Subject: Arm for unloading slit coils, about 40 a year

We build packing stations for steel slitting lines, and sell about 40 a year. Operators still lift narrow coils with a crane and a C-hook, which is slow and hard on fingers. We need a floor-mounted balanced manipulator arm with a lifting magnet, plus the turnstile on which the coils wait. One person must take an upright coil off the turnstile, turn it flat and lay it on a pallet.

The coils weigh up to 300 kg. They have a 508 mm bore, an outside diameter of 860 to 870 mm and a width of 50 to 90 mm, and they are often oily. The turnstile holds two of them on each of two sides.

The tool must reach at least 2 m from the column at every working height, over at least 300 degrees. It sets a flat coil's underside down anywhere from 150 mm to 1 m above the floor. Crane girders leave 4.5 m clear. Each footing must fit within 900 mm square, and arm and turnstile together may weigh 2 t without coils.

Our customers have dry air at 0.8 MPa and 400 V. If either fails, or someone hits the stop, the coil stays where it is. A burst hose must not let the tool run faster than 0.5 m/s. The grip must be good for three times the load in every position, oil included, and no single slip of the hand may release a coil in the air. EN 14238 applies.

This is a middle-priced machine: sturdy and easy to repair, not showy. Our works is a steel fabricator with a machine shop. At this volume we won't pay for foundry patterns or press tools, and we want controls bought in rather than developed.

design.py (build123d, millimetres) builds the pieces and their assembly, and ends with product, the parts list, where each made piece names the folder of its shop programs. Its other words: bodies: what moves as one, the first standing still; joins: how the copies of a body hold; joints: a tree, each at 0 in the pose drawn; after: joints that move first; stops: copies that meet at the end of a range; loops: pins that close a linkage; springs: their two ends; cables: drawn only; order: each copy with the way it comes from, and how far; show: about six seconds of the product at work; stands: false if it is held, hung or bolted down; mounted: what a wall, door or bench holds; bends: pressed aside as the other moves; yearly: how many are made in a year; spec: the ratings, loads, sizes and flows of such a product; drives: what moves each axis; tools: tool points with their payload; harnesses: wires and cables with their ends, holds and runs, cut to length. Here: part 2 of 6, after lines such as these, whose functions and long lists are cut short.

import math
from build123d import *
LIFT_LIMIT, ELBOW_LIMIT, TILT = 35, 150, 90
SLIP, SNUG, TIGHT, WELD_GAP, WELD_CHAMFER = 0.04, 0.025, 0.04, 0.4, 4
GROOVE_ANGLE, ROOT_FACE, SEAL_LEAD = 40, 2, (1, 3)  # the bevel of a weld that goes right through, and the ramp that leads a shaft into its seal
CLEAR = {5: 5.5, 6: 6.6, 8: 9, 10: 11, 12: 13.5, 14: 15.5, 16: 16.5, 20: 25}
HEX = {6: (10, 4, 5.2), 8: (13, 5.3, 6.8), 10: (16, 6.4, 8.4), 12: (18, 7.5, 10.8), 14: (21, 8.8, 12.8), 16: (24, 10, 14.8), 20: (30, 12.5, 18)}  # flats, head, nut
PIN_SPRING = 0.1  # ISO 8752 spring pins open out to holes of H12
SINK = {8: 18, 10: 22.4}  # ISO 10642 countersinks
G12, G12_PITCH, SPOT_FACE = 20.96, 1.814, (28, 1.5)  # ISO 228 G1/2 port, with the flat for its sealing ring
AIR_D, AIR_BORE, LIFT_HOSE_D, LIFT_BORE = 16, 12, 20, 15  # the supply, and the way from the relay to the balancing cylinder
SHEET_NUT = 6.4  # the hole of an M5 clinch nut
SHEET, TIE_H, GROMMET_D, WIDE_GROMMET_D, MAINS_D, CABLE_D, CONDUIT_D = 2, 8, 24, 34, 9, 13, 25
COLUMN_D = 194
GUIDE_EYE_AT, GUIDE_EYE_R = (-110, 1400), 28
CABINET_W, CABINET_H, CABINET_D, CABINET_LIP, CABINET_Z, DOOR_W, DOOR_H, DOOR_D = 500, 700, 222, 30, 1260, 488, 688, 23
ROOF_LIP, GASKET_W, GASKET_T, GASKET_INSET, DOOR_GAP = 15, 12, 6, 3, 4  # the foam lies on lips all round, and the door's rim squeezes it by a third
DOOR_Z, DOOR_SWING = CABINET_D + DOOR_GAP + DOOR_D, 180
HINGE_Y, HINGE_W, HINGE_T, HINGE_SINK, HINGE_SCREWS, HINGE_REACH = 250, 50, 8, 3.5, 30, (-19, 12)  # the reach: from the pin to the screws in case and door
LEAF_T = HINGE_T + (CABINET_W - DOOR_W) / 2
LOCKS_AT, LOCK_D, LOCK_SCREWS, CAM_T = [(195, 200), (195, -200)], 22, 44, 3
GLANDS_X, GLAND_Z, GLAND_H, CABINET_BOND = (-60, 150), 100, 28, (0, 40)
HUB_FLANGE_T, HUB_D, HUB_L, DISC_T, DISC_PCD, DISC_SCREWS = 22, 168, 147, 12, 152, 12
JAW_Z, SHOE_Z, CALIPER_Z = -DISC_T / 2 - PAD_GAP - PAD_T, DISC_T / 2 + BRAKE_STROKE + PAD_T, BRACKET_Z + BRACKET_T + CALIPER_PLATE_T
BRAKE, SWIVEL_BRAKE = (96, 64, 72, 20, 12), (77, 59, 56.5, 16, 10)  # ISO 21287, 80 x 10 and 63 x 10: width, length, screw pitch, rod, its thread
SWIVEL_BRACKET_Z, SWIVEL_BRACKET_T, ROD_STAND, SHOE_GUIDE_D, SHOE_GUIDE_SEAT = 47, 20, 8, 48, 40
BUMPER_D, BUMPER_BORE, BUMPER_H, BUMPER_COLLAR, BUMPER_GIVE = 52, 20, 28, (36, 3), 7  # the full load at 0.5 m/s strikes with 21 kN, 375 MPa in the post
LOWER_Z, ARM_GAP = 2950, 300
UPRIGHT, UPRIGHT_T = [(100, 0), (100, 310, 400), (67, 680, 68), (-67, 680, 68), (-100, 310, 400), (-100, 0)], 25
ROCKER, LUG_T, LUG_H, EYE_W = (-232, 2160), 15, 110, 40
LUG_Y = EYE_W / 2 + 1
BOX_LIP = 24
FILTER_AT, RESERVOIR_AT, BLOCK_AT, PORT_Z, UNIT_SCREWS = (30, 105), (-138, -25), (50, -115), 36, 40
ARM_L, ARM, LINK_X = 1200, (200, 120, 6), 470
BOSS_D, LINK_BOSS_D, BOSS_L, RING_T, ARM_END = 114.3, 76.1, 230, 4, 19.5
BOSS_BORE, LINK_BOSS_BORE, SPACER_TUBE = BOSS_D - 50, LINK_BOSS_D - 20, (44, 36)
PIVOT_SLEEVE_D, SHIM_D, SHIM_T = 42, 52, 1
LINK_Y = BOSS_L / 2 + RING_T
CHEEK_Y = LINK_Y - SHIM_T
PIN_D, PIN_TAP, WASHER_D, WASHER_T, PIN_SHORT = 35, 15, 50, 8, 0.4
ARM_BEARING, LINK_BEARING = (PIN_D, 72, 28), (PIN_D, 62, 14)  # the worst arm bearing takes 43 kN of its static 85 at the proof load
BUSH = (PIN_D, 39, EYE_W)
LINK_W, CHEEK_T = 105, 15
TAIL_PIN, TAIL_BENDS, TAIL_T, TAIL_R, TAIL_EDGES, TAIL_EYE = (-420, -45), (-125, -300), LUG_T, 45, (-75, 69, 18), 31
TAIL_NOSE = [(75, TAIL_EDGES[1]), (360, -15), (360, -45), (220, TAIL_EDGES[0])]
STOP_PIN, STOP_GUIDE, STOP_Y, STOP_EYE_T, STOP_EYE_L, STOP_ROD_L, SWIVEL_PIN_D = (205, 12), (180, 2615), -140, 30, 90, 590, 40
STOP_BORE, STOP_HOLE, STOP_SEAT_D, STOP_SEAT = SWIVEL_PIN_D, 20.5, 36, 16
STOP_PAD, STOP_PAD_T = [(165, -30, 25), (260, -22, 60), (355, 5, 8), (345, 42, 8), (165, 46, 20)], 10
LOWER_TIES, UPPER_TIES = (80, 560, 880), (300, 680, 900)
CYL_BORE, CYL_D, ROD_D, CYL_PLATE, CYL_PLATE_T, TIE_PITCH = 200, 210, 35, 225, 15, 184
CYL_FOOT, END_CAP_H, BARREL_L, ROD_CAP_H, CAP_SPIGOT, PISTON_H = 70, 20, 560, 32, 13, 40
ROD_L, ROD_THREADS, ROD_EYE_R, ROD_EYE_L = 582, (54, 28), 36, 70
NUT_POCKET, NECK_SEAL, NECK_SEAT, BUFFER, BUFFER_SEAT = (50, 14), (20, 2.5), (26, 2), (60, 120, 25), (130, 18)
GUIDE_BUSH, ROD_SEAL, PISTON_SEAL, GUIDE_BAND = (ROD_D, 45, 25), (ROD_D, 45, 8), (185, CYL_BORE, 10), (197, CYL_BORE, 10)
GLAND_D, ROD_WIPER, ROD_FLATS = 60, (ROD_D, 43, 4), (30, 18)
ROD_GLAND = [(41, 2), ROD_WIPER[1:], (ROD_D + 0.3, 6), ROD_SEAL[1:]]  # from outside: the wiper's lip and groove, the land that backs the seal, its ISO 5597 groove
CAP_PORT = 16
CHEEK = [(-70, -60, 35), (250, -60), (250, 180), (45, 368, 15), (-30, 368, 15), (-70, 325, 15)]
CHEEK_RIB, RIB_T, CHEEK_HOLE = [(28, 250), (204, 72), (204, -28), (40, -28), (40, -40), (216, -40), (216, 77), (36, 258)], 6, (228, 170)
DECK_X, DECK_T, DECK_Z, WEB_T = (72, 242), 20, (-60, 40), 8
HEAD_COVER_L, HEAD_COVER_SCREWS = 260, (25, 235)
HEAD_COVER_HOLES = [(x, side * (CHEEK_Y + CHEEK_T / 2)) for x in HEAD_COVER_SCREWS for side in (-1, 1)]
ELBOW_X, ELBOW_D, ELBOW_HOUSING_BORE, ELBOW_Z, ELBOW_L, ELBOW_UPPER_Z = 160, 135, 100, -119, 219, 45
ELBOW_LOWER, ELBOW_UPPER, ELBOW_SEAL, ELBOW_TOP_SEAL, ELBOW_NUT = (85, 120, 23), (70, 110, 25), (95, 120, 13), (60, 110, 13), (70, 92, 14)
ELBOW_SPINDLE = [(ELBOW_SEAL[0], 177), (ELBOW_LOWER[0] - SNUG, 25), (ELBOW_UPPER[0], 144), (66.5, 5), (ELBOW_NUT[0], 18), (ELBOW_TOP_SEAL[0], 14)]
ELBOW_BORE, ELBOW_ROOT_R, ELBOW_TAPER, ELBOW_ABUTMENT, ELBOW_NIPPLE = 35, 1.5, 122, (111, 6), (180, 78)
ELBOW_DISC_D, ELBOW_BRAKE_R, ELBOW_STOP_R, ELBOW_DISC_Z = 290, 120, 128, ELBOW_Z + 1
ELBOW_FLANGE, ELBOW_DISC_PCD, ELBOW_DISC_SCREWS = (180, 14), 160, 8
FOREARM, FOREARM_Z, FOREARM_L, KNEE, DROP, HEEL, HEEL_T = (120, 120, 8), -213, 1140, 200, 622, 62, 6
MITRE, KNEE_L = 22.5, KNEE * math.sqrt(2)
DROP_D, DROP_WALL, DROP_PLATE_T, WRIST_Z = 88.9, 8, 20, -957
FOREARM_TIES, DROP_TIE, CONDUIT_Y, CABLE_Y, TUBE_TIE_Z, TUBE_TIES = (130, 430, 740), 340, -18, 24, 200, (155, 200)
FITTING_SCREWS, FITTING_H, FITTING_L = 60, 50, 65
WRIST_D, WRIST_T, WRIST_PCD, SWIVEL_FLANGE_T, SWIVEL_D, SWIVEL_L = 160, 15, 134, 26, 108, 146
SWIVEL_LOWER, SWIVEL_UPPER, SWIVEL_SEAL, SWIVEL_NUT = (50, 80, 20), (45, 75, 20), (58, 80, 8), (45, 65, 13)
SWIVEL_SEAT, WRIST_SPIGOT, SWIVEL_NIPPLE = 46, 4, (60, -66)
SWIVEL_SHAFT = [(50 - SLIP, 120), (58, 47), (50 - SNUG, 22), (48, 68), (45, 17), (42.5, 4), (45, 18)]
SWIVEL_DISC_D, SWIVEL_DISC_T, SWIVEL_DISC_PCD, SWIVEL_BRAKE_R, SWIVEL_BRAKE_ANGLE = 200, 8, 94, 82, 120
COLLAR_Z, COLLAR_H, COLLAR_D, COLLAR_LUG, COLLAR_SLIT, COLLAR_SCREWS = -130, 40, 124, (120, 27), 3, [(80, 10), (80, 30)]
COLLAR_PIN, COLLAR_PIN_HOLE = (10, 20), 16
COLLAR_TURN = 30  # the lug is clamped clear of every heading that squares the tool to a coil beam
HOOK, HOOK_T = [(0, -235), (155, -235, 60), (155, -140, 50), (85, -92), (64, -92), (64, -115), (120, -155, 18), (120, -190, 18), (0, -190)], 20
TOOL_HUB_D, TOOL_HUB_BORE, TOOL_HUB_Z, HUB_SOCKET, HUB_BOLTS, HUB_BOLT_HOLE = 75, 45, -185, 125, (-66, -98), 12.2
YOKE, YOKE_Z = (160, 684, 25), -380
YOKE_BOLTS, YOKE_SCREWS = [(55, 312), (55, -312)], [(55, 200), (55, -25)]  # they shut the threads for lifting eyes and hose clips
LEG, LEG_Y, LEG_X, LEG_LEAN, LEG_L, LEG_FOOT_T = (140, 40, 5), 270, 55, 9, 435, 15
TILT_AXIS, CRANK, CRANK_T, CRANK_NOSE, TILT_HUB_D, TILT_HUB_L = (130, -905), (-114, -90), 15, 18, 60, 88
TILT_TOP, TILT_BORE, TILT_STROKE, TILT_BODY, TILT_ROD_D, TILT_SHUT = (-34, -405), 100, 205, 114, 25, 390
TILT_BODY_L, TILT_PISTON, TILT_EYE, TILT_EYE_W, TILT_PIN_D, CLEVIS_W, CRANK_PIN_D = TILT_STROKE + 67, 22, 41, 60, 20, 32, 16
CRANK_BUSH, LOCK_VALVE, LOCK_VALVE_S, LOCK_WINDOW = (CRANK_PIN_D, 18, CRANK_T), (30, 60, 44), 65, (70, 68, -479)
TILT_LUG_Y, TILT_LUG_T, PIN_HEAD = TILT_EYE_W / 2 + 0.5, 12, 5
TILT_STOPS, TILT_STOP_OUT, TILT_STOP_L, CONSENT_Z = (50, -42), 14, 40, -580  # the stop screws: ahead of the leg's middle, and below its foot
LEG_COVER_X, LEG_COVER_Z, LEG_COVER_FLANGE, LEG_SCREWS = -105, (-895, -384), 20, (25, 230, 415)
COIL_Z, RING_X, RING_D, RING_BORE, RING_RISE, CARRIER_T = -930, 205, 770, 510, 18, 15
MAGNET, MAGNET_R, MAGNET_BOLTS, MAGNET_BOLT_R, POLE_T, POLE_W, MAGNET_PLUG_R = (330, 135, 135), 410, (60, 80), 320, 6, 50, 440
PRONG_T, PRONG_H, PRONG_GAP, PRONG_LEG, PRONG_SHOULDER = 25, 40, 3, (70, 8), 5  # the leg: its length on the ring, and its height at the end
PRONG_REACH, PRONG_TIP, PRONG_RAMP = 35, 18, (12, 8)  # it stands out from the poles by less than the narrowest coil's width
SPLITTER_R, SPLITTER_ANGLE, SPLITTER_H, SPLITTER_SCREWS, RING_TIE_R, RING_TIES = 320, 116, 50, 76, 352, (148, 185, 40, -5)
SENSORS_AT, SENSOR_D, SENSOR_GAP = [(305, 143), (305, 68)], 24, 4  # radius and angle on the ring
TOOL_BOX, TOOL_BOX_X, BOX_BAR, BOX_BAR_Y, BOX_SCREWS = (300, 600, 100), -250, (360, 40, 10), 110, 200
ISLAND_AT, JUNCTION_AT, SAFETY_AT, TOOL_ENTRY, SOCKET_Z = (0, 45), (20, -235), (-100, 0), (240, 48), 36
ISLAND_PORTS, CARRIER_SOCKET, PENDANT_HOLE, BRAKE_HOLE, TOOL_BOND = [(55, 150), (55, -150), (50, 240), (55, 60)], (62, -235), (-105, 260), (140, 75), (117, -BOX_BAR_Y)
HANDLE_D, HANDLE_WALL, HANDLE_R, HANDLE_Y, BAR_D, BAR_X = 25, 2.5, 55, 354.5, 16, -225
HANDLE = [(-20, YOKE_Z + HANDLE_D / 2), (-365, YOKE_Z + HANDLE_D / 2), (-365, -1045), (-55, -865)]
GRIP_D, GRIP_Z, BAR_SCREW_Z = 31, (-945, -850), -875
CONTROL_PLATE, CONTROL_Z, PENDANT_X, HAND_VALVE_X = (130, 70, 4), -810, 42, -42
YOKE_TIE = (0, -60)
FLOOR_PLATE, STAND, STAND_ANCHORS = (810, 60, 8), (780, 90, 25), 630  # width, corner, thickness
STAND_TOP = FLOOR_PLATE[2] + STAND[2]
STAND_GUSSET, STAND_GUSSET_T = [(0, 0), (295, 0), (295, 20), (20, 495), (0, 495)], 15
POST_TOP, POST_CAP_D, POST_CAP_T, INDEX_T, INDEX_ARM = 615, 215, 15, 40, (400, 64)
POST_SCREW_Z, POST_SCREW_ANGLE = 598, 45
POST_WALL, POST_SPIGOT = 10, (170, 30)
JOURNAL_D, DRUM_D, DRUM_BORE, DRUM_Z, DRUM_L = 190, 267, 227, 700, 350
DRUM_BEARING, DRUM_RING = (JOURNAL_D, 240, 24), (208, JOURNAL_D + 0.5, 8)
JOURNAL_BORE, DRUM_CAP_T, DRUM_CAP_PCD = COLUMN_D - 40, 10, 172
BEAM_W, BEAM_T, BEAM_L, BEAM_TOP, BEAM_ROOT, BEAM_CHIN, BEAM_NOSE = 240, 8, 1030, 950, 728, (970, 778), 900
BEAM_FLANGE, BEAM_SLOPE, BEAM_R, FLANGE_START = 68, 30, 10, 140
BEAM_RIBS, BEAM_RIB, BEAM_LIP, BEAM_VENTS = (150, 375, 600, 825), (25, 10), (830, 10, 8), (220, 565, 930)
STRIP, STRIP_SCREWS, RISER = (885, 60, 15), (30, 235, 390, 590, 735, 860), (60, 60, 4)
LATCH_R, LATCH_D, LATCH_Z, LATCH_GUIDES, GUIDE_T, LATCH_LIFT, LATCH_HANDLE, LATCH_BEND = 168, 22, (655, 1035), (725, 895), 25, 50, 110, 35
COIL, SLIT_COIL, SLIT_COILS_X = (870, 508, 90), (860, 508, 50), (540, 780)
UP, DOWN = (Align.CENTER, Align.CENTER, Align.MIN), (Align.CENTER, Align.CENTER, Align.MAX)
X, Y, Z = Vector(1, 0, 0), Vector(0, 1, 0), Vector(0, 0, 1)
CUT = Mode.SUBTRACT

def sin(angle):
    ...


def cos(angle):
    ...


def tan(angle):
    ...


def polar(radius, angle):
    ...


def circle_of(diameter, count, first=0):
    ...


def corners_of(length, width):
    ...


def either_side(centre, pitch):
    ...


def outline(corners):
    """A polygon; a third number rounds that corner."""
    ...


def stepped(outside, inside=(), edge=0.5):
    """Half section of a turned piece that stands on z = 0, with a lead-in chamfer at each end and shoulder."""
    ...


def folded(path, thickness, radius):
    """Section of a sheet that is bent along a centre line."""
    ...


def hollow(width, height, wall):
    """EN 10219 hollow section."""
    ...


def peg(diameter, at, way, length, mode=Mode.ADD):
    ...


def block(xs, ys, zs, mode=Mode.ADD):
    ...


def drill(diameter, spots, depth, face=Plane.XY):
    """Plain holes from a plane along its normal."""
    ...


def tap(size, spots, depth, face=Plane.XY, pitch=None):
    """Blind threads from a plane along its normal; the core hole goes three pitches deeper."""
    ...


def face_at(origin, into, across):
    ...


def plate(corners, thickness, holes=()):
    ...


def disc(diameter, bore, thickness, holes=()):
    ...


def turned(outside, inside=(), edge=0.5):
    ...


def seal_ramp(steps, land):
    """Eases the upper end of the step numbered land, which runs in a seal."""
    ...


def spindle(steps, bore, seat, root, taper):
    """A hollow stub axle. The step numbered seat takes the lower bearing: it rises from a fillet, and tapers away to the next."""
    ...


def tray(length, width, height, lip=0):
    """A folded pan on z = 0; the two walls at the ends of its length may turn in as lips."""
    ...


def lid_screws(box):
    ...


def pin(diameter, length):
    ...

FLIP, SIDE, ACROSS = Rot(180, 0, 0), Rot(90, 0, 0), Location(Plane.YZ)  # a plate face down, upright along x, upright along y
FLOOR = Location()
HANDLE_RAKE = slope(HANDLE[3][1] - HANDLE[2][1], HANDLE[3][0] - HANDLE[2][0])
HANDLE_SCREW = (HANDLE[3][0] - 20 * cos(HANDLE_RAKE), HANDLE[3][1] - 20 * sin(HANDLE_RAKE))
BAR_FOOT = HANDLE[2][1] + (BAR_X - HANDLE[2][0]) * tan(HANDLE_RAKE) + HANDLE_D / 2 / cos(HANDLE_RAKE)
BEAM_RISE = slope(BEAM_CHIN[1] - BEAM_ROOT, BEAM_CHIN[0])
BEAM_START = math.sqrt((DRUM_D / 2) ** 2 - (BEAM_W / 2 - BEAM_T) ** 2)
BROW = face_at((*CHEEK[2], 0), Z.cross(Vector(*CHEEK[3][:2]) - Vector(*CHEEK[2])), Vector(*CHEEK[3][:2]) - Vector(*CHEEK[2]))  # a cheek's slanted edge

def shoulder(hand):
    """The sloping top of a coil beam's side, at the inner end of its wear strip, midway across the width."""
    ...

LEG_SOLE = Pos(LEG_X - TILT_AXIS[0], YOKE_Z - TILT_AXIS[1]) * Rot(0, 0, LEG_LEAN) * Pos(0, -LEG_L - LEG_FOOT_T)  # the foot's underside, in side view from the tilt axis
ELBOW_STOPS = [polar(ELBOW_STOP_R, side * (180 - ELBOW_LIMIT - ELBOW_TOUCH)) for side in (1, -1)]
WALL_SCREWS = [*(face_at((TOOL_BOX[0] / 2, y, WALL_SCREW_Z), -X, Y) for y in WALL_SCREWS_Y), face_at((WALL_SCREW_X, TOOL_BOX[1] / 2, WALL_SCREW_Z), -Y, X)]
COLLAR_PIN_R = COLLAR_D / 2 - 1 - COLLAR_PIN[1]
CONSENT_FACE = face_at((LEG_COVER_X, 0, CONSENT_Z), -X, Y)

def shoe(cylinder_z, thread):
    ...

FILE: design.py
def make_brake_shoe():
    return shoe(CALIPER_Z, BRAKE[4])


def make_swivel_shoe():
    return shoe(SWIVEL_BRACKET_Z + SWIVEL_BRACKET_T, SWIVEL_BRAKE[4])


BUMPER_STUD = [(16, 22), (13, 4), (16, 7)]


def make_bumper_post():
    return turned([*BUMPER_STUD, BUMPER_COLLAR, (BUMPER_BORE, BUMPER_H)])


# ======== Parallelogram: x along the arm from its pivot in the fork
def arm(ties):
    with BuildPart() as piece:
        extrude(Plane.YZ.offset(ARM_END) * hollow(*ARM), ARM_L - 2 * ARM_END)
        side = Plane.XZ.offset(-ARM[0] / 2)
        drill(BOSS_D + WELD_GAP, [(0, 0), (ARM_L, 0)], ARM[0], side)
        drill(LINK_BOSS_D + WELD_GAP, [(LINK_X, 0)], ARM[0], side)
        drill(5, [(x, 0) for x in ties], ARM[2], Plane.XY.offset(-ARM[1] / 2))
    return piece.part


def make_upper_arm():
    return arm(UPPER_TIES)


def make_lower_arm():
    return arm(LOWER_TIES)


def boss(diameter, bore, bearing):
    _, seat, width = bearing
    return turned([(diameter, BOSS_L)], [(seat - SNUG, width), (bore, BOSS_L - 2 * width), (seat - SNUG, width)])


def make_arm_boss():
    """Its ends have a weld chamfer: the seams to the tail plates are dressed flush."""
    radius = BOSS_D / 2
    with BuildPart() as piece:
        add(boss(BOSS_D, BOSS_BORE, ARM_BEARING))
        for z, way in ((0, 1), (BOSS_L, -1)):
            revolve(Plane.XZ * outline([(radius - WELD_CHAMFER, z), (radius, z), (radius, z + way * WELD_CHAMFER)][::way]), Axis.Z, mode=CUT)
    return piece.part


def make_link_boss():
    return boss(LINK_BOSS_D, LINK_BOSS_BORE, LINK_BEARING)


def spacer(bore, bearing):
    """Its body lies in the boss's bore, which keeps it in line for the pin; only its ends touch the bearings."""
    (end, hole), length = SPACER_TUBE, BOSS_L - 2 * bearing[2]
    return turned([(end, RING_T), (round(bore - 1), length - 2 * RING_T), (end, RING_T)], [(hole, length)])


def make_arm_spacer():
    return spacer(BOSS_BORE, ARM_BEARING)


def make_link_spacer():
    return spacer(LINK_BOSS_BORE, LINK_BEARING)


def make_spacer_ring():
    return turned([(SPACER_TUBE[0], RING_T)], [(SPACER_TUBE[1], RING_T)], 0.3)


def pivot_sleeve(wall):
    return turned([(PIVOT_SLEEVE_D - SLIP, wall + RING_T)], [(PIN_D, wall + RING_T)])


def make_fork_sleeve():
    return pivot_sleeve(UPRIGHT_T)


def make_head_sleeve():
    return pivot_sleeve(CHEEK_T)


def make_fork_pin():
    return pin(PIN_D, 2 * (LINK_Y + UPRIGHT_T) - PIN_SHORT)


def make_head_pin():
    return pin(PIN_D, 2 * (LINK_Y + CHEEK_T) - PIN_SHORT)


def make_cylinder_pin():
    return pin(PIN_D, 2 * (LUG_Y + LUG_T))


def make_tilt_pin():
    return pin(PIN_D, TILT_HUB_L + 2 + 2 * CHEEK_T)


def make_end_washer():
    with BuildPart() as piece:
        revolve(stepped([(WASHER_D, WASHER_T)], edge=1), Axis.Z)
        with Locations((0, 0, WASHER_T)):
            CounterSinkHole(CLEAR[10] / 2, SINK[10] / 2, counter_sink_angle=90)
    return piece.part


def make_tie_link():
    with BuildPart() as piece:
        with BuildSketch():
            SlotCenterPoint((0, ARM_GAP / 2), (0, 0), LINK_W)
        extrude(amount=CHEEK_T)
        drill(PIN_D, [(0, 0), (0, ARM_GAP)], CHEEK_T)
    return piece.part


def make_far_tail_plate():
    """Doubles the upper arm's side, and cranks inward behind the pivot to meet the piston rod."""
    (bottom, top, low), (first, second), (end, eye) = TAIL_EDGES, TAIL_BENDS, TAIL_PIN
    outer, inner, nose = (ARM[0] + TAIL_T) / 2, LUG_Y + TAIL_T / 2, TAIL_NOSE[1][0]
    crank = Vector(second - first, inner - outer)
    with BuildPart() as piece:
        extrude(folded([(nose, outer), (first, outer), (second, inner), (end - TAIL_EYE - 1, inner)], TAIL_T, TAIL_R), 90, both=True)
        with BuildSketch(Plane.XZ):
            add(outline([*TAIL_NOSE, (second - 12, bottom), (end, eye - TAIL_EYE), (end - 8, eye + TAIL_EYE - 1.2), (second - 12, low), (second - 12, top)]))
            with Locations(TAIL_PIN):
                Circle(TAIL_EYE)
                Circle(PIN_D / 2, mode=CUT)
            Circle((BOSS_D + WELD_GAP) / 2, mode=CUT)
        extrude(amount=-ARM[0], mode=Mode.INTERSECT)
        slant = face_at((first, outer, 0), crank.cross(Z), crank)
        extrude(slant * outline([(12, top), (crank.length - 12, low), (crank.length + 30, low), (crank.length + 30, top + 5), (12, top + 5)]), 30, both=True, mode=CUT)
    return piece.part


def make_near_tail_plate():
    with BuildPart() as piece:
        add(make_far_tail_plate())
        mirror(about=Plane.XZ, mode=Mode.REPLACE)
    return piece.part


def make_tail_web():
    return plate(corners_of(ARM[0], 110), WEB_T)


def make_tail_spacer():
    return plate(corners_of(2 * LUG_Y, 70), TAIL_T)


def make_stop_pad():
    return plate(STOP_PAD, STOP_PAD_T, [(30 + WELD_GAP, [STOP_PIN])])


def make_stop_stud():
    collar = -STOP_Y - STOP_EYE_T / 2 - 0.5 - ARM[0] / 2 - STOP_PAD_T
    with BuildPart() as piece:
        revolve(stepped([(30, STOP_PAD_T), (48, collar), (PIN_D - SLIP, STOP_EYE_T + 1)]), Axis.Z)
        tap(10, [(0, 0)], PIN_TAP, face_at((0, 0, STOP_PAD_T + collar + STOP_EYE_T + 1), -Z, X))
    return piece.part


def eye(radius, neck, length, thickness, thread):
    with BuildPart() as piece:
        with BuildSketch():
            Circle(radius)
            add(outline([(-neck / 2, -length), (neck / 2, -length), polar(radius, -12), polar(radius, 192)]))
        extrude(amount=thickness / 2, both=True)
        Hole(BUSH[1] / 2)
        if thread:
            tap(20, [(0, 0)], thread, face_at((0, -length, 0), Y, X))
    return piece.part


def make_stop_eye():
    return eye(42, 34, STOP_EYE_L, STOP_EYE_T, 35)


def make_stop_swivel():
    with BuildPart() as piece:
        length = SWIVEL_PIN_D + 2 * CHEEK_T + 1
        add(pin(SWIVEL_PIN_D - 2 * SLIP, length))
        peg(STOP_HOLE, (0, -SWIVEL_PIN_D / 2, length / 2), Y, SWIVEL_PIN_D, CUT)
        for way in (Y, -Y):  # flat seats for the stop nuts
            peg(STOP_SEAT_D, way * STOP_SEAT + Z * length / 2, way, SWIVEL_PIN_D, CUT)
    return piece.part


# ======== Balancing cylinder
def make_rocker_eye():
    return eye(42, 120, CYL_FOOT, EYE_W, 0)


def make_rod_eye():
    return eye(ROD_EYE_R, 44, ROD_EYE_L, EYE_W, ROD_THREADS[1] + 5)


def make_cylinder_base():
    return plate([(*c, 15) for c in corners_of(CYL_PLATE, CYL_PLATE)], CYL_PLATE_T, [(CLEAR[12], corners_of(TIE_PITCH, TIE_PITCH))])


def make_cylinder_top():
    with BuildPart() as piece:
        add(make_cylinder_base())
        Hole((GLAND_D + 0.5) / 2)
    return piece.part


CAP_SEAT = [(CYL_BORE - 0.2, 4), (CYL_BORE - 4.8, 4), (CYL_BORE - 0.2, CAP_SPIGOT - 8)]  # groove for a 3 mm O-ring


def make_end_cap():
    with BuildPart() as piece:
        revolve(stepped([(CYL_D, END_CAP_H), *CAP_SEAT], [(0, END_CAP_H + CAP_SPIGOT - BUFFER_SEAT[1]), BUFFER_SEAT], 1), Axis.Z)
        tap(12, [(0, 0)], 12, face_at((0, -CYL_D / 2, END_CAP_H / 2), Y, X))
        peg(10, (0, -CYL_D / 2, END_CAP_H / 2), Y, 30, CUT)
        peg(11, (0, 30 - CYL_D / 2, END_CAP_H + CAP_SPIGOT), -Z, CAP_SPIGOT + END_CAP_H / 2 + 5.5, CUT)
    return piece.part


def make_rod_cap():
    """Its gland centres the top plate, and holds wiper and seal in closed grooves; the bush is pressed in from the piston's side."""
    length, port, seat = CYL_PLATE_T + ROD_CAP_H + CAP_SPIGOT, CYL_PLATE_T + CAP_PORT, GUIDE_BUSH[1:]
    throat = (ROD_D + 2, length - sum(step for _, step in (*ROD_GLAND, seat)))
    with BuildPart() as piece:
        revolve(stepped([(GLAND_D, CYL_PLATE_T), (CYL_D, ROD_CAP_H), *CAP_SEAT], [*ROD_GLAND, throat, seat], 1), Axis.Z)
        peg(SPOT_FACE[0], (0, CYL_D / 2, port), -Y, SPOT_FACE[1], CUT)
        tap(G12, [(0, 0)], 15, face_at((0, CYL_D / 2 - SPOT_FACE[1], port), -Y, X), G12_PITCH)
        peg(LIFT_BORE, (0, CYL_D / 2, port), -Y, 38, CUT)
        peg(18, (0, CYL_D / 2 - 38, length), -Z, length - port + 8, CUT)
    return piece.part


def make_barrel():
    return turned([(CYL_D, BARREL_L)], [(CYL_BORE, BARREL_L)], 1)


def make_piston():
    land = CYL_BORE - 1
    return turned([(land, 6), (GUIDE_BAND[0], GUIDE_BAND[2]), (land, 8), (PISTON_SEAL[0], PISTON_SEAL[2]), (land, 6)],
                  [NUT_POCKET, (20.1, PISTON_H - NUT_POCKET[1] - NECK_SEAT[1]), NECK_SEAT])


def make_piston_rod():
    """Its spanner flats stay outside the wiper; a fitting sleeve covers them and the thread while the cap goes on."""
    (low, high), (across, length) = ROD_THREADS, ROD_FLATS
    with BuildPart() as piece:
        revolve(stepped([(20, 30), (16, 5), (20, low - 35), (ROD_D - SLIP, ROD_L), (16, 5), (20, high - 5)], edge=1), Axis.Z)
        for side in (1, -1):
            block((-ROD_D, ROD_D), (side * across / 2, side * ROD_D), (low + ROD_L - length, low + ROD_L), CUT)
    return piece.part


def make_rod_bush():
    return turned([(GUIDE_BUSH[1] + 2 * TIGHT, GUIDE_BUSH[2])], [(ROD_D + 0.08, GUIDE_BUSH[2])])


# ======== Arm head and elbow
def make_head_cheek():
    with BuildPart() as piece:
        extrude(outline(CHEEK), CHEEK_T)
        drill(PIVOT_SLEEVE_D, [(0, 0), (0, ARM_GAP)], CHEEK_T)
        drill(CLEAR[8], [CHEEK_HOLE], CHEEK_T)
        tap(5, [(x, -CHEEK_T / 2) for x in HEAD_COVER_SCREWS], 10, BROW)
    return piece.part


def make_cheek_rib():
    return plate(CHEEK_RIB, RIB_T)


def make_head_deck():
    return plate([(DECK_X[0], -CHEEK_Y), (DECK_X[1], -CHEEK_Y), (DECK_X[1], CHEEK_Y), (DECK_X[0], CHEEK_Y)], DECK_T, [(ELBOW_D + WELD_GAP, [(ELBOW_X, 0)])])


def make_head_web():
    return plate([(-CHEEK_Y, CHEEK[1][1]), (CHEEK_Y, CHEEK[1][1]), (CHEEK_Y, CHEEK[2][1]), (-CHEEK_Y, CHEEK[2][1])], WEB_T)


def make_head_cover():
    half = CHEEK_Y + CHEEK_T
    return plate([(0, -half, 3), (HEAD_COVER_L, -half, 3), (HEAD_COVER_L, half, 3), (0, half, 3)], SHEET, [(CLEAR[5], HEAD_COVER_HOLES)])


def make_elbow_housing():
    seat, upper, spigot = ELBOW_SEAL[2] + ELBOW_LOWER[2], ELBOW_UPPER_Z - ELBOW_Z, ELBOW_DISC_Z + DISC_T - ELBOW_Z
    inside = [(ELBOW_LOWER[1] - TIGHT, seat), ELBOW_ABUTMENT, (ELBOW_HOUSING_BORE, upper - seat - ELBOW_ABUTMENT[1]), (ELBOW_UPPER[1] - TIGHT, ELBOW_L - upper)]
    with BuildPart() as piece:
        revolve(stepped([(ELBOW_D, spigot), ELBOW_FLANGE, (ELBOW_D, ELBOW_L - spigot - ELBOW_FLANGE[1])], inside), Axis.Z)
        drill(8, circle_of(ELBOW_DISC_PCD, ELBOW_DISC_SCREWS), ELBOW_L)
        peg(6, (0, 0, ELBOW_NIPPLE[1] - ELBOW_Z), Vector(*polar(1, ELBOW_NIPPLE[0])), ELBOW_D, CUT)
    return piece.part


def make_elbow_disc():
    with BuildPart() as piece:
        add(disc(ELBOW_DISC_D, ELBOW_D + 0.5, DISC_T, [(CLEAR[16], ELBOW_STOPS)]))
        with Locations(*[(x, y, DISC_T) for x, y in circle_of(ELBOW_DISC_PCD, ELBOW_DISC_SCREWS)]):
            CounterSinkHole(CLEAR[8] / 2, SINK[8] / 2, counter_sink_angle=90)
    return piece.part


def make_elbow_spindle():
    with BuildPart() as piece:
        add(spindle(ELBOW_SPINDLE, ELBOW_BORE, 1, ELBOW_ROOT_R, ELBOW_TAPER))
        tap(5, circle_of(FITTING_SCREWS, 2, 90), 10)
    return piece.part


# ======== Forearm: three lengths of hollow section, mitred
def forearm_length(start, end, mitres, ties):
    with BuildPart() as piece:
        extrude(Plane.YZ.offset(start - 50) * hollow(*FOREARM), end - start + 100)
        split(bisect_by=Plane((start, 0, 0), z_dir=(cos(mitres[0]), 0, sin(mitres[0]))))
        split(bisect_by=Plane((end, 0, 0), z_dir=(-cos(mitres[1]), 0, sin(mitres[1]))))
        drill(5, ties, FOREARM[2], Plane.XY.offset(-FOREARM[1] / 2))
    return piece.part


def make_forearm():
    """Both walls are bevelled round the spindle, and welded right through."""
    radius, bevel = (ELBOW_SEAL[0] + WELD_GAP) / 2, FOREARM[2] - ROOT_FACE
    with BuildPart() as piece:
        add(forearm_length(-HEEL, FOREARM_L - KNEE, (0, MITRE), [(x, CABLE_Y) for x in FOREARM_TIES] + [(FOREARM_TIES[-1], CONDUIT_Y)]))
        Hole(radius)
        with Locations(*[turn * Pos(0, 0, FOREARM[1] / 2) for turn in (FLOOR, FLIP)]):
            Cone(radius, radius + bevel, bevel, align=DOWN, mode=CUT)
    return piece.part


def make_forearm_knee():
    return forearm_length(-KNEE_L / 2, KNEE_L / 2, (MITRE, MITRE), [(0, CABLE_Y), (0, CONDUIT_Y)])


def make_forearm_drop():
    return forearm_length(KNEE, DROP, (MITRE, 0), [(DROP_TIE, CABLE_Y), (DROP_TIE, CONDUIT_Y)])


def make_heel_plate():
    return plate([(*c, 2 * FOREARM[2]) for c in corners_of(*FOREARM[:2])], HEEL_T)


def make_drop_plate():
    return plate([(*c, 2 * FOREARM[2]) for c in corners_of(*FOREARM[:2])], DROP_PLATE_T, [(DROP_D + WELD_GAP, [(0, 0)])])


def make_drop_tube():
    with BuildPart() as piece:
        add(disc(DROP_D, DROP_D - 2 * DROP_WALL, -WRIST_Z - WRIST_T - DROP))
        for angle in TUBE_TIES:
            peg(5, (0, 0, TUBE_TIE_Z - WRIST_T), Vector(*polar(1, angle)), DROP_D, CUT)
    return piece.part


def make_wrist_flange():
    with BuildPart() as piece:
        revolve(stepped([(SWIVEL_UPPER[1] - 0.15, WRIST_SPIGOT), (WRIST_D, WRIST_T)], [(50, WRIST_SPIGOT + WRIST_T)]), Axis.Z)
        drill(CLEAR[10], circle_of(WRIST_PCD, 6, 30), WRIST_SPIGOT + WRIST_T)
    return piece.part


# ======== Tool swivel
def make_swivel_housing():
    with BuildPart() as piece:
        seat = SWIVEL_SEAL[2] + SWIVEL_LOWER[2]
        revolve(stepped([(SWIVEL_D - 2 * SLIP, SWIVEL_L - SWIVEL_FLANGE_T), (WRIST_D, SWIVEL_FLANGE_T)],
                        [(SWIVEL_LOWER[1] - TIGHT, seat), (68, SWIVEL_L - seat - SWIVEL_SEAT), (SWIVEL_UPPER[1] - TIGHT, SWIVEL_SEAT)]), Axis.Z)
        drill(CLEAR[10], circle_of(WRIST_PCD, 6, 30), SWIVEL_L)
        tap(6, circle_of(SWIVEL_DISC_PCD, 4), 12)
        way = Vector(*polar(1, COLLAR_TURN + 90))
        peg(COLLAR_PIN[0] + PIN_SPRING, way * COLLAR_PIN_R + Z * (SWIVEL_L + COLLAR_Z + COLLAR_H / 2), way, SWIVEL_D, CUT)
        peg(6, (0, 0, SWIVEL_L + SWIVEL_NIPPLE[1]), Vector(*polar(1, SWIVEL_NIPPLE[0])), SWIVEL_D, CUT)
    return piece.part


def make_swivel_shaft():
    with BuildPart() as piece:
        revolve(stepped(SWIVEL_SHAFT), Axis.Z)
        seal_ramp(SWIVEL_SHAFT, 1)
        drill(HUB_BOLT_HOLE, [(0, SWIVEL_SHAFT[0][1] + z) for z in HUB_BOLTS], TOOL_HUB_D, Plane.XZ.offset(-TOOL_HUB_D / 2))
    return piece.part


def make_swivel_disc():
    return disc(SWIVEL_DISC_D, 66, SWIVEL_DISC_T, [(CLEAR[6], circle_of(SWIVEL_DISC_PCD, 4))])


def collar_blank():
    length, width = COLLAR_LUG
    with BuildPart() as piece:
        with BuildSketch() as sketch:
            Circle(COLLAR_D / 2)
            Rectangle(length, width, align=(Align.MIN, Align.CENTER))
            fillet(sketch.vertices().filter_by_position(Axis.X, 1, length - 1), 10)
            Circle(SWIVEL_D / 2, mode=CUT)
        extrude(amount=COLLAR_H)
    return piece.part


def make_stop_collar():
    """Bored while it is still a closed ring, and slit last."""
    with BuildPart() as piece:
        add(collar_blank())
        block((0, COLLAR_LUG[0]), (-COLLAR_SLIT / 2, COLLAR_SLIT / 2), (0, COLLAR_H), CUT)
        for x, z in COLLAR_SCREWS:
            peg(CLEAR[8], (x, 0, z), -Y, COLLAR_LUG[1], CUT)
            peg(8, (x, 0, z), Y, COLLAR_LUG[1], CUT)
        peg(COLLAR_PIN_HOLE, (0, 0, COLLAR_H / 2), Y, COLLAR_D, CUT)
    return piece.part


def make_stop_hook():
    return plate(HOOK, HOOK_T)


# ======== Tool
def make_tool_hub():
    with BuildPart() as piece:
        length = TOOL_HUB_Z - YOKE_Z
        revolve(stepped([(TOOL_HUB_D, length)], [(TOOL_HUB_BORE, length - HUB_SOCKET), (SWIVEL_LOWER[0], HUB_SOCKET)], 1), Axis.Z)
        drill(HUB_BOLT_HOLE, [(0, length + z) for z in HUB_BOLTS], TOOL_HUB_D, Plane.XZ.offset(-TOOL_HUB_D / 2))
    return piece.part

def make_yoke_beam():
    with BuildPart() as piece:
        extrude(outline([(*c, 5) for c in corners_of(*YOKE[:2])]), YOKE[2])
        Hole((TOOL_HUB_D + WELD_GAP) / 2)
        tap(5, [(0, 0)], 8, face_at((*YOKE_TIE, 0), Z, X))
        drill(16, YOKE_BOLTS, YOKE[2])
        for spot in YOKE_SCREWS:
            tap(8, [(0, 0)], 14, face_at((*spot, YOKE[2]), -Z, X))
    return piece.part


def make_yoke_leg():
    with BuildPart() as piece:
        extrude(Plane.YZ.offset(-20) * hollow(*LEG), LEG_L + 20)
        split(bisect_by=Plane((0, 0, 0), z_dir=(cos(LEG_LEAN), 0, -sin(LEG_LEAN))))
        drill(5, [(x, 0) for x in LEG_SCREWS], LEG[0], Plane.XZ.offset(-LEG[0] / 2))
    return piece.part


def make_leg_foot():
    half, front, rear = (LEG[0] - 1) / 2, TILT_STOPS[0] + 14, TILT_STOPS[1] - 14
    return plate([(-half, rear, 5), (half, rear, 5), (half, front, 5), (-half, front, 5)], LEG_FOOT_T, [(12, [(0, y) for y in TILT_STOPS])])


def under_foot(ahead, below=0, tilt=0):
    """A point under the leg's foot, from the tilt axis, as the crank sees it at that tilt."""
    return tuple((Rot(0, 0, tilt) * LEG_SOLE * Pos(ahead, -below)).position)[:2]


def make_leg_cheek():
    """From the tilt axis up to the leg's foot."""
    front, rear = under_foot(25), under_foot(-25)
    with BuildPart() as piece:
        with BuildSketch():
            Circle(38)
            add(outline([polar(38, 8), front, rear, polar(38, 176)]))
        extrude(amount=CHEEK_T)
        Hole(PIN_D / 2)
    return piece.part


def make_tilt_lug():
    rise = YOKE_Z - TILT_TOP[1]
    return plate([(-22, -24, 18), (22, -24, 18), (35, rise), (-35, rise)], TILT_LUG_T, [(TILT_PIN_D, [(0, 0)])])


def make_crank():
    """Its horn meets the front stop screw with the coil upright, and its heel the rear one with the coil flat."""
    front, (x, z) = RING_X - TILT_AXIS[0], CRANK
    horn = [under_foot(TILT_STOPS[0] + land, TILT_STOP_OUT) for land in (14, -14)]
    heel = [(*under_foot(TILT_STOPS[1] + land, TILT_STOP_OUT, TILT), 8) for land in (22, -22)]
    with BuildPart() as piece:
        with BuildSketch():
            add(outline([(front, horn[0][1]), *horn, (-38, 42, 30), *heel, (x, z + CRANK_NOSE - 1), (x, z - CRANK_NOSE + 1), (-30, z - 32, 30), (front, z - 10)]))
            with Locations(CRANK):
                Circle(CRANK_NOSE)
        extrude(amount=CRANK_T)
        Hole((TILT_HUB_D + WELD_GAP) / 2)
        drill(CRANK_BUSH[1], [CRANK], CRANK_T)
    return piece.part


def make_tilt_hub():
    return turned([(TILT_HUB_D, TILT_HUB_L)], [(BUSH[1], TILT_HUB_L)])


def clevis_pin(diameter, grip):
    """Headed at one end, and tapped for a keeper washer at the other."""
    with BuildPart() as piece:
        revolve(stepped([(diameter + 8, PIN_HEAD), (diameter - 2 * SLIP, grip)]), Axis.Z)
        tap(8, [(0, 0)], PIN_TAP, face_at((0, 0, PIN_HEAD + grip), -Z, X))
    return piece.part


def make_lug_pin():
    return clevis_pin(TILT_PIN_D, 2 * (TILT_LUG_Y + TILT_LUG_T))


def make_crank_pin():
    return clevis_pin(CRANK_PIN_D, CLEVIS_W)


def make_carrier_ring():
    """Its bore is drawn out upward, to pass over the beam on which the coil hangs."""
    bolts = [tuple(Vector(MAGNET_BOLT_R + x, y).rotate(Axis.Z, angle))[:2] for angle in (90, 210, 330) for x, y in corners_of(*MAGNET_BOLTS)]
    tapped = [polar(RING_TIE_R, angle) for angle in RING_TIES] + [polar(r, SPLITTER_ANGLE) for r, _ in either_side((SPLITTER_R, 0), SPLITTER_SCREWS)]
    with BuildPart() as piece:
        with BuildSketch():
            Circle(RING_D / 2)
            SlotCenterPoint((0, RING_RISE / 2), (0, 0), RING_BORE, mode=CUT)
        extrude(amount=CARRIER_T)
        drill(CLEAR[12], bolts, CARRIER_T)
        drill(5, tapped, CARRIER_T)
        drill(16, [polar(*spot) for spot in SENSORS_AT], CARRIER_T)
    return piece.part


def make_coil_prong():
    """Carries the upright coil by its eye (the 20 inch mandrel's bore), and runs in the open top of a coil beam.
    It lies midway between the top magnet's poles, where it draws no flux. Its shoulder sets it in the ring's bore for welding."""
    seat, crown = (rise + math.sqrt(bore ** 2 - PRONG_T ** 2) / 2 for bore, rise in ((COIL[1], 0), (RING_BORE, RING_RISE)))
    poles, top, end = CARRIER_T + MAGNET[2], MAGNET_R - MAGNET[0] / 2 - PRONG_GAP, crown + PRONG_LEG[0]
    step, tip, (run, drop) = poles + PRONG_GAP, poles + PRONG_REACH, PRONG_RAMP
    return plate([(-PRONG_H, top - PRONG_H, 30), (CARRIER_T, top - PRONG_H), (tip, seat - drop - PRONG_TIP, 8), (tip, seat - drop, 3), (tip - run, seat, 6), (step, seat, 2), (step, top, 4),
                  (PRONG_SHOULDER, top, PRONG_T / 2), (PRONG_SHOULDER, crown), (0, crown), (0, end), (-PRONG_LEG[1], end, 3), (-PRONG_H, crown, 30)], PRONG_T)


def make_box_bar():
    length, width, thickness = BOX_BAR
    return plate([(-130, -width / 2, 5), (length - 130, -width / 2, 5), (length - 130, width / 2, 5), (-130, width / 2, 5)], thickness,
                 [(8, either_side((0, 0), BOX_SCREWS)), (6, [(TOOL_BOND[0], 0)])])


def make_valve_box():
    with BuildPart() as piece:
        add(tray(*TOOL_BOX, BOX_LIP))
        drill(CLEAR[8], corners_of(BOX_SCREWS, 2 * BOX_BAR_Y), SHEET)
        drill(CLEAR[5], [spot for unit in (ISLAND_AT, JUNCTION_AT) for spot in either_side(unit, UNIT_SCREWS)], SHEET)
        drill(CLEAR[5], [(SAFETY_AT[0], SAFETY_AT[1] + side * UNIT_SCREWS / 2) for side in (1, -1)], SHEET)
        drill(28, [*ISLAND_PORTS, CARRIER_SOCKET], SHEET)
        drill(GROMMET_D, [PENDANT_HOLE], SHEET)
        drill(CLEAR[6], [TOOL_BOND], SHEET)
        front = Plane.YZ.offset(TOOL_BOX[0] / 2 - SHEET)
        drill(GROMMET_D, [BRAKE_HOLE], SHEET, front)
        drill(32, [TOOL_ENTRY, (JUNCTION_AT[1], SOCKET_Z)], SHEET, front)
        drill(SHEET_NUT, [(TOOL_ENTRY[0], z) for z, _ in either_side((TOOL_ENTRY[1], 0), FITTING_SCREWS)], SHEET, front)
        drill(SHEET_NUT, lid_screws(TOOL_BOX), SHEET, Plane.XY.offset(TOOL_BOX[2] - SHEET))
        for wall in WALL_SCREWS:
            drill(SHEET_NUT, [(0, 0)], SHEET, wall)
    return piece.part


def make_valve_box_lid():
    return plate([(*c, 3) for c in corners_of(*TOOL_BOX[:2])], SHEET, [(CLEAR[5], lid_screws(TOOL_BOX))])


def leg_housing():
    with BuildPart() as piece:
        (bottom, top), half, rear = LEG_COVER_Z, (LEG[0] + SHEET) / 2, LEG_COVER_X + SHEET / 2
        extrude(Plane.XY.offset(bottom) * folded([(200, half), (rear, half), (rear, -half), (200, -half)], SHEET, SHEET), top - bottom, dir=Z)
        split(bisect_by=Plane((LEG_X + 14, 0, YOKE_Z), z_dir=(-cos(LEG_LEAN), 0, -sin(LEG_LEAN))))
        drill(CLEAR[5], [(LEG_X + s * sin(LEG_LEAN), YOKE_Z - s * cos(LEG_LEAN)) for s in LEG_SCREWS], 2 * LEG[0], Plane.XZ.offset(-LEG[0]))
        drill(SHEET_NUT, [HANDLE_SCREW], LEG[0], Plane.XZ.offset(-LEG[0]))
        drill(CLEAR[5], either_side((0, 0), UNIT_SCREWS), SHEET, CONSENT_FACE.offset(-SHEET))
        with BuildSketch(face_at((LEG_COVER_X, 0, LOCK_WINDOW[2]), X, Y)):
            RectangleRounded(*LOCK_WINDOW[:2], 4)
        extrude(amount=SHEET, mode=CUT)
    return piece.part


def leg_housing_side(mode):
    """The housing is too deep to fold from one blank: one side is welded to a flange."""
    with BuildPart() as piece:
        add(leg_housing())
        block((LEG_COVER_X + LEG_COVER_FLANGE, 200), (0, -LEG[0]), LEG_COVER_Z, mode)
    return piece.part


def make_leg_cover():
    return leg_housing_side(CUT)


def make_leg_cover_side():
    return leg_housing_side(Mode.INTERSECT)


def make_handle():
    with BuildPart() as piece:
        with BuildLine(Plane.XZ) as path:
            FilletPolyline(*HANDLE, radius=HANDLE_R)
        with BuildSketch(Plane((HANDLE[0][0], 0, HANDLE[0][1]), z_dir=-X)):
            Circle(HANDLE_D / 2)
            Circle(HANDLE_D / 2 - HANDLE_WALL, mode=CUT)
        sweep(path=path.wire())
        drill(CLEAR[5], [HANDLE_SCREW], 2 * HANDLE_D, Plane.XZ.offset(-HANDLE_D))
    return piece.part


def make_handle_bar():
    with BuildPart() as piece:
        peg(BAR_D, (0, 0, YOKE_Z - BAR_FOOT), -Z, YOKE_Z - BAR_FOOT + BAR_D)
        split(bisect_by=Plane((0, 0, 0), z_dir=(-sin(HANDLE_RAKE), 0, cos(HANDLE_RAKE))))
        drill(5, [(0, BAR_SCREW_Z - BAR_FOOT)], BAR_D, Plane.XZ.offset(-BAR_D / 2))
    return piece.part


def make_control_plate():
    return plate([(*c, 10) for c in corners_of(*CONTROL_PLATE[:2])], CONTROL_PLATE[2], [(CLEAR[5], [(x, y) for x in (PENDANT_X, HAND_VALVE_X) for y, _ in either_side((0, 0), UNIT_SCREWS)])])


# ======== Turnstile
def octagon(width, corner, thickness):
    a, b = width / 2, width / 2 - corner
    return plate([(a, -b), (a, b), (b, a), (-b, a), (-a, b), (-a, -b), (-b, -a), (b, -a)], thickness, [(CLEAR[20], corners_of(STAND_ANCHORS, STAND_ANCHORS)), (60, [(0, 0)])])


def make_floor_plate():
    return octagon(*FLOOR_PLATE)


def make_stand_plate():
    return octagon(*STAND)


def make_stand_gusset():
    return plate(STAND_GUSSET, STAND_GUSSET_T)


def make_post():
    with BuildPart() as piece:
        add(disc(COLUMN_D, COLUMN_D - 2 * POST_WALL, POST_TOP - STAND_TOP))
        for way in circle_of(2, 4, POST_SCREW_ANGLE):
            peg(10, (0, 0, POST_SCREW_Z - STAND_TOP), Vector(*way), COLUMN_D, CUT)
    return piece.part


def make_post_cap():
    """Cap, journal and cross are welded and ground as one. Four screws centre its spigot in the post for the last seam."""
    return turned([POST_SPIGOT, (POST_CAP_D, POST_CAP_T)], [(POST_SPIGOT[0] - 40, POST_SPIGOT[1] + POST_CAP_T)], 1)


JOURNAL = [(COLUMN_D, DRUM_Z - DRUM_RING[2] - POST_TOP - POST_CAP_T), (JOURNAL_D - SLIP, DRUM_L + 2 * DRUM_RING[2] + 0.5)]
JOURNAL_L = sum(length for _, length in JOURNAL)
DRUM_CAP_Z = POST_TOP + POST_CAP_T + JOURNAL_L


def make_journal():
    with BuildPart() as piece:
        revolve(stepped(JOURNAL, [(JOURNAL_BORE, JOURNAL_L)], 1), Axis.Z)
        tap(8, circle_of(DRUM_CAP_PCD, 4), 18, face_at((0, 0, JOURNAL_L), -Z, X))
    return piece.part


def make_index_cross():
    with BuildPart() as piece:
        with BuildSketch():
            Circle(COLUMN_D / 2 + 28)
            RectangleRounded(*INDEX_ARM, 12)
            RectangleRounded(*INDEX_ARM, 12, rotation=90)
        extrude(amount=INDEX_T)
        Hole((COLUMN_D + WELD_GAP) / 2)
        drill(LATCH_D + 1, circle_of(2 * LATCH_R, 4), INDEX_T)
    return piece.part


def make_drum():
    seat = (DRUM_BEARING[1] - 2 * SNUG, DRUM_BEARING[2])
    return turned([(DRUM_D, DRUM_L)], [seat, (DRUM_BORE, DRUM_L - 2 * seat[1]), seat])


def make_drum_ring():
    return disc(*DRUM_RING)


def make_drum_cap():
    with BuildPart() as piece:
        Cylinder(DRUM_D / 2 - 3, DRUM_CAP_T, align=UP)
        with Locations(*[(x, y, DRUM_CAP_T) for x, y in circle_of(DRUM_CAP_PCD, 4)]):
            CounterSinkHole(CLEAR[8] / 2, SINK[8] / 2, counter_sink_angle=90)
    return piece.part


def beam_underside(x):
    return BEAM_ROOT + x * tan(BEAM_RISE)


def make_left_beam_side():
    with BuildPart() as piece:
        y, (inward, up) = (BEAM_W - BEAM_T) / 2, polar(BEAM_FLANGE, BEAM_SLOPE)
        extrude(Plane.YZ * folded([(y, BEAM_ROOT), (y, BEAM_TOP), (y - inward, BEAM_TOP + up)], BEAM_T, BEAM_R), BEAM_L, dir=X)
        relief, sky = BEAM_TOP - 12, BEAM_TOP + BEAM_FLANGE
        extrude(Plane.XZ * outline([(BEAM_START, beam_underside(BEAM_START)), BEAM_CHIN, (BEAM_L, BEAM_NOSE), (BEAM_L, sky), (FLANGE_START, sky),
                                    (FLANGE_START, relief, 5), (BEAM_START, relief)]), BEAM_W, dir=Y, mode=Mode.INTERSECT)
        drill(8, [(x, 0) for x in STRIP_SCREWS], BEAM_T, Plane(shoulder(1) * FLIP))
        drill(12, [(x, round(beam_underside(x)) + 34) for x in BEAM_VENTS], BEAM_W, Plane.XZ.offset(-BEAM_W))
    return piece.part


def make_right_beam_side():
    with BuildPart() as piece:
        add(make_left_beam_side())
        mirror(about=Plane.XZ, mode=Mode.REPLACE)
    return piece.part


def beam_deck(end, gap):
    half = BEAM_W / 2 - BEAM_T
    return plate([(BEAM_START + 10, -half), (end, -half), (end, half), (BEAM_START + 10, half)], BEAM_T, [(DRUM_D + gap, [(0, 0)])])


def make_beam_top():
    return beam_deck(BEAM_L - BEAM_T, WELD_GAP)


def make_beam_bottom():
    return beam_deck(BEAM_CHIN[0] - 8, 1.2)


def make_beam_nose():
    with BuildPart() as piece:
        x = BEAM_L - BEAM_T / 2
        extrude(Plane.XZ * folded([(x, BEAM_TOP - 6), (x, BEAM_NOSE + 1), (BEAM_CHIN[0] - 3.5, BEAM_CHIN[1] + 2)], BEAM_T, BEAM_R), BEAM_W / 2 - BEAM_T, both=True)
    return piece.part


def make_beam_lip():
    with BuildPart() as piece:
        Box(*BEAM_LIP, align=(Align.MAX, Align.CENTER, Align.MIN))
    return piece.part


def beam_rib(k):
    with BuildPart() as piece:
        Box(*BEAM_RIB, math.floor(BEAM_TOP - 10 - BEAM_LIP[2] - beam_underside(BEAM_RIBS[k] + BEAM_RIB[0] / 2)), align=DOWN)
    return piece.part


def make_root_rib():
    return beam_rib(0)


def make_inner_rib():
    return beam_rib(1)


def make_outer_rib():
    return beam_rib(2)


def make_tip_rib():
    return beam_rib(3)


def make_wear_strip():
    with BuildPart() as piece:
        Box(*STRIP, align=(Align.MIN, Align.CENTER, Align.MIN))
        with Locations(*[(x, 0, STRIP[2]) for x in STRIP_SCREWS]):
            CounterSinkHole(CLEAR[8] / 2, SINK[8] / 2, counter_sink_angle=90)
    return piece.part


def make_strip_riser():
    with BuildPart() as piece:
        extrude(Plane.YZ.shift_origin((0, 0, RISER[1] / 2)) * hollow(*RISER), STRIP[0])
        drill(CLEAR[8], [(x, 0) for x in STRIP_SCREWS], RISER[1])
    return piece.part


def make_latch_guide():
    return plate([(120, -28), (LATCH_R + 28, -28, 20), (LATCH_R + 28, 28, 20), (120, 28)], GUIDE_T, [(DRUM_D + WELD_GAP, [(0, 0)]), (LATCH_D + 0.5, [(LATCH_R, 0)])])


LATCH_PINS = (LATCH_GUIDES[1] + GUIDE_T + 3, LATCH_GUIDES[1] - LATCH_LIFT - 3)


def make_latch_bolt():
    with BuildPart() as piece:
        with BuildLine(Plane.XZ) as path:
            FilletPolyline((0, LATCH_Z[0]), (0, LATCH_Z[1]), (-LATCH_HANDLE, LATCH_Z[1]), radius=LATCH_BEND)
        with BuildSketch(Plane.XY.offset(LATCH_Z[0])):
            Circle(LATCH_D / 2)
        sweep(path=path.wire())
        drill(6, [(0, z) for z in LATCH_PINS], LATCH_D, Plane.YZ.offset(-LATCH_D / 2))
    return piece.part


# ======== Standard parts
def hexagon(flats, start, height):
    with BuildSketch(Plane.XY.offset(start)) as sketch:
        RegularPolygon(flats / 2, 6, major_radius=False)
    return Solid.extrude(sketch.sketch.face(), (0, 0, height))


def hex_bolt(size, length):
    with BuildPart() as piece:
        add(hexagon(HEX[size][0], 0, HEX[size][1]))
        Cylinder(size / 2, length, align=DOWN)
    return piece.part


def nut(size, height=None, flats=None):
    with BuildPart() as piece:
        add(hexagon(flats or HEX[size][0], 0, height or HEX[size][2]))
        Hole(size / 2)
    return piece.part


def cap_screw(size, length):
    head, key = {5: (8.5, 4), 6: (10, 5), 8: (13, 6), 10: (16, 8), 12: (18, 10)}[size]
    with BuildPart() as piece:
        Cylinder(head / 2, size, align=UP)
        Cylinder(size / 2, length, align=DOWN)
        add(hexagon(key, 0.45 * size, size), mode=CUT)
    return piece.part


def button_screw(size, length):
    rim, key = {5: (4.75, 3), 8: (7, 5)}[size]
    head = [(r * rim, z * size) for r, z in ((1, 0), (1, 0.08), (0.9, 0.22), (0.4, 0.55), (0, 0.55))]
    with BuildPart() as piece:
        revolve(Plane.XZ * outline([(0, -length), (size / 2, -length), (size / 2, 0), *head]), Axis.Z)
        add(hexagon(key, 0.2 * size, size), mode=CUT)
    return piece.part


def sunk_screw(size, length):
    with BuildPart() as piece:
        Cone(size / 2, 1.12 * size, 0.62 * size, align=DOWN)
        Cylinder(size / 2, length, align=DOWN)
        add(hexagon(0.6 * size, -0.44 * size, size), mode=CUT)
    return piece.part


def stud(size, length):
    with BuildPart() as piece:
        Cylinder(size / 2, length, align=DOWN)
    return piece.part


def sheet_nut():
    with BuildPart() as piece:
        Cylinder(4.35, 2, align=UP)
        Cylinder(SHEET_NUT / 2, 0.9, align=DOWN)
        Hole(2.5)
    return piece.part


def guide_eye():
    with BuildPart() as piece:
        add(hexagon(13, 0, 10))
        Cylinder(4, 12, align=DOWN)
        with Locations(Pos(0, 0, 8 + GUIDE_EYE_R) * Rot(0, -90, 0)):
            Torus(GUIDE_EYE_R, 4)
    return piece.part


def grease_nipple():
    with BuildPart() as piece:
        add(hexagon(7, 0, 3))
        Cylinder(3, 5.5, align=DOWN)
        Cylinder(2.2, 7, align=UP)
        with Locations((0, 0, 8)):
            Sphere(3.25)
    return piece.part


def tube_plug():
    with BuildPart() as piece:
        Cylinder(HANDLE_D / 2, 4, align=UP)
        fillet(piece.edges().sort_by(Axis.Z)[-1], 3)
        Cylinder(HANDLE_D / 2 - HANDLE_WALL + TIGHT, 12, align=DOWN)
    return piece.part


def standoff(length):
    with BuildPart() as piece:
        add(hexagon(8, 0, length))
        Cylinder(2.5, 6, align=DOWN)
        peg(5, (0, 0, length), -Z, 10, CUT)
    return piece.part


def ring(bore, outside, width):
    return disc(outside, bore, width)


def o_ring(bore, cord):
    with BuildPart() as piece:
        Torus((bore + cord) / 2, cord / 2)
    return piece.part


def lip_seal(bore, outside, width):
    a, b, lip = bore / 2, outside / 2, (outside - bore) / 7
    with BuildPart() as piece:
        revolve(Plane.XZ * outline([(a, 0), (b, 0), (b, width), (b - lip, width), (b - lip, width / 3), (a + lip, width / 3), (a + lip, width - 1), (a, width - 1)]), Axis.Z)
    return piece.part


def bearing(bore, outside, width, taper=0.0):
    """Inner ring with its balls or rollers, and outer ring. A taper bearing's cone has its back face on z = 0."""
    a, b = bore / 2, outside / 2
    low, high = (a + (b - a) * (0.55 + side * taper) for side in (1, -1))
    race = [(low, 0), (high, width)] if taper else [(low, 0), (low, width / 4), (low + width / 8, width / 2), (low, width * 3 / 4), (low, width)]
    with BuildPart() as inner:
        revolve(Plane.XZ * outline([(a, 0, width / 14) if taper else (a, 0), *race, (a, width)]), Axis.Z)
    with BuildPart() as outer:
        revolve(Plane.XZ * outline([(b, 0), (b, width), *[(r + 0.03, z) for r, z in race[::-1]]]), Axis.Z)
    return inner.part, outer.part


def locknut(thread, outside, width):
    with BuildPart() as piece:
        revolve(stepped([(outside - 8, 2), (outside, width - 2)], [(thread, width)]), Axis.Z)
        with PolarLocations(outside / 2, 4):
            Box(7, outside / 10, width, align=UP, mode=CUT)
    return piece.part


def grommet(hole):
    """Its tapered lip, on top, is the one that is pushed through."""
    r = hole / 2
    with BuildPart() as piece:
        revolve(Plane.XZ * outline([(r - 3, 0), (r + 2, 0, 1), (r + 2, 2), (r, 2), (r, 2 + SHEET), (r + 1.2, 2 + SHEET), (r - 0.5, 4 + SHEET), (r - 3, 4 + SHEET)]), Axis.Z)
    return piece.part


def spring_pin(diameter, length):
    """Heavy pattern, as fitted."""
    with BuildPart() as piece:
        revolve(stepped([(diameter + PIN_SPRING, length)], [(0.62 * diameter, length)], 0.4), Axis.Z)
        block((0, diameter), (-0.4, 0.4), (0, length), CUT)
    return piece.part


def rod_wiper():
    a, b, width = ROD_WIPER[0] / 2, ROD_WIPER[1] / 2, ROD_WIPER[2]
    with BuildPart() as piece:
        revolve(Plane.XZ * outline([(a + 1, 0), (b, 0), (b, width), (b - 1.2, width), (a + 0.6, width + 3), (a, width + 3), (a, width + 1), (a + 1, width - 1)]), Axis.Z)
    return piece.part


def gland(cable):
    with BuildPart() as piece:
        add(hexagon(24, 0, 6))
        Cylinder(11.5, GLAND_H, align=UP)
        Cylinder(10, 9, align=DOWN)
        Hole(cable / 2)
    return piece.part


def tie_mount():
    with BuildPart() as piece:
        Box(18, 14, TIE_H, align=UP)
        block((-4, 4), (-7, 7), (3, TIE_H - 2), CUT)
        Cylinder(2.5, 5, align=DOWN)
    return piece.part


# ======== Bought units
def hinge_leaf(door):
    """One half of a hinge whose pin lies along y in the plane of both leaves' backs, so that they meet when the door is folded right back."""
    half, middle, reach = HINGE_W / 2, HINGE_W / 4, HINGE_REACH[door]
    thickness, screws = LEAF_T if door else HINGE_T, either_side((0, reach), HINGE_SCREWS)
    with BuildPart() as piece:
        block((0, thickness), (-half, half), (GASKET_T - DOOR_GAP / 2, reach + 9) if door else (reach - 9, -DOOR_GAP / 2))
        if door:
            for way in (Y, -Y):
                peg(13.6, way * middle, way, half, CUT)
            peg(13, (0, -middle, 0), Y, 2 * middle)
            peg(6.1, (0, -half, 0), Y, HINGE_W, CUT)
            drill(5, screws, 10, Plane.YZ.offset(thickness - 10))
        else:
            peg(13, (0, -half, 0), Y, HINGE_W)
            peg(13.6, (0, -middle - 0.1, 0), Y, 2 * middle + 0.2, CUT)
            peg(6, (0, -half, 0), Y, HINGE_W)
            drill(CLEAR[5], screws, thickness, Plane.YZ)
            drill(10.5, screws, HINGE_SINK, Plane.YZ)
    return piece.part


def lock_case():
    """Screwed behind the door, whose face is z = 0; two pegs end the cam's quarter turn."""
    cam = CABINET_D - SHEET - DOOR_Z
    with BuildPart() as piece:
        with BuildSketch(Plane.XY.offset(-SHEET)):
            RectangleRounded(30, LOCK_SCREWS + 14, 7)
        extrude(amount=-12)
        peg(30, (0, 0, cam), Z, -cam - SHEET)
        peg(LOCK_D, (0, 0, -SHEET), Z, 6)
        for spot in ((8, -10), (-10, 8)):
            peg(4, (*spot, cam), -Z, CAM_T)
        peg(12.1, (0, 0, cam), Z, -cam, CUT)
        peg(17, (0, 0, -8), Z, 12, CUT)
        drill(5, circle_of(LOCK_SCREWS, 2, 90), 10, Plane.XY.offset(-SHEET - 10))
    return piece.part


def lock_cam():
    cam = CABINET_D - SHEET - DOOR_Z
    with BuildPart() as piece:
        with BuildSketch(Plane.XY.offset(cam)):
            SlotCenterPoint((17, 0), (0, 0), 16)
        extrude(amount=-CAM_T)
        for side in (1, -1):  # ramps that draw the door in
            extrude(Plane.YZ.offset(18) * outline([(side * 3, cam), (side * 8, cam), (side * 8, cam - 2)]), 30, dir=X, mode=CUT)
        peg(12, (0, 0, cam), Z, -cam - 8)
        peg(16, (0, 0, -8), Z, 3)
        block((-4, 4), (-4, 4), (-5, 3))
    return piece.part
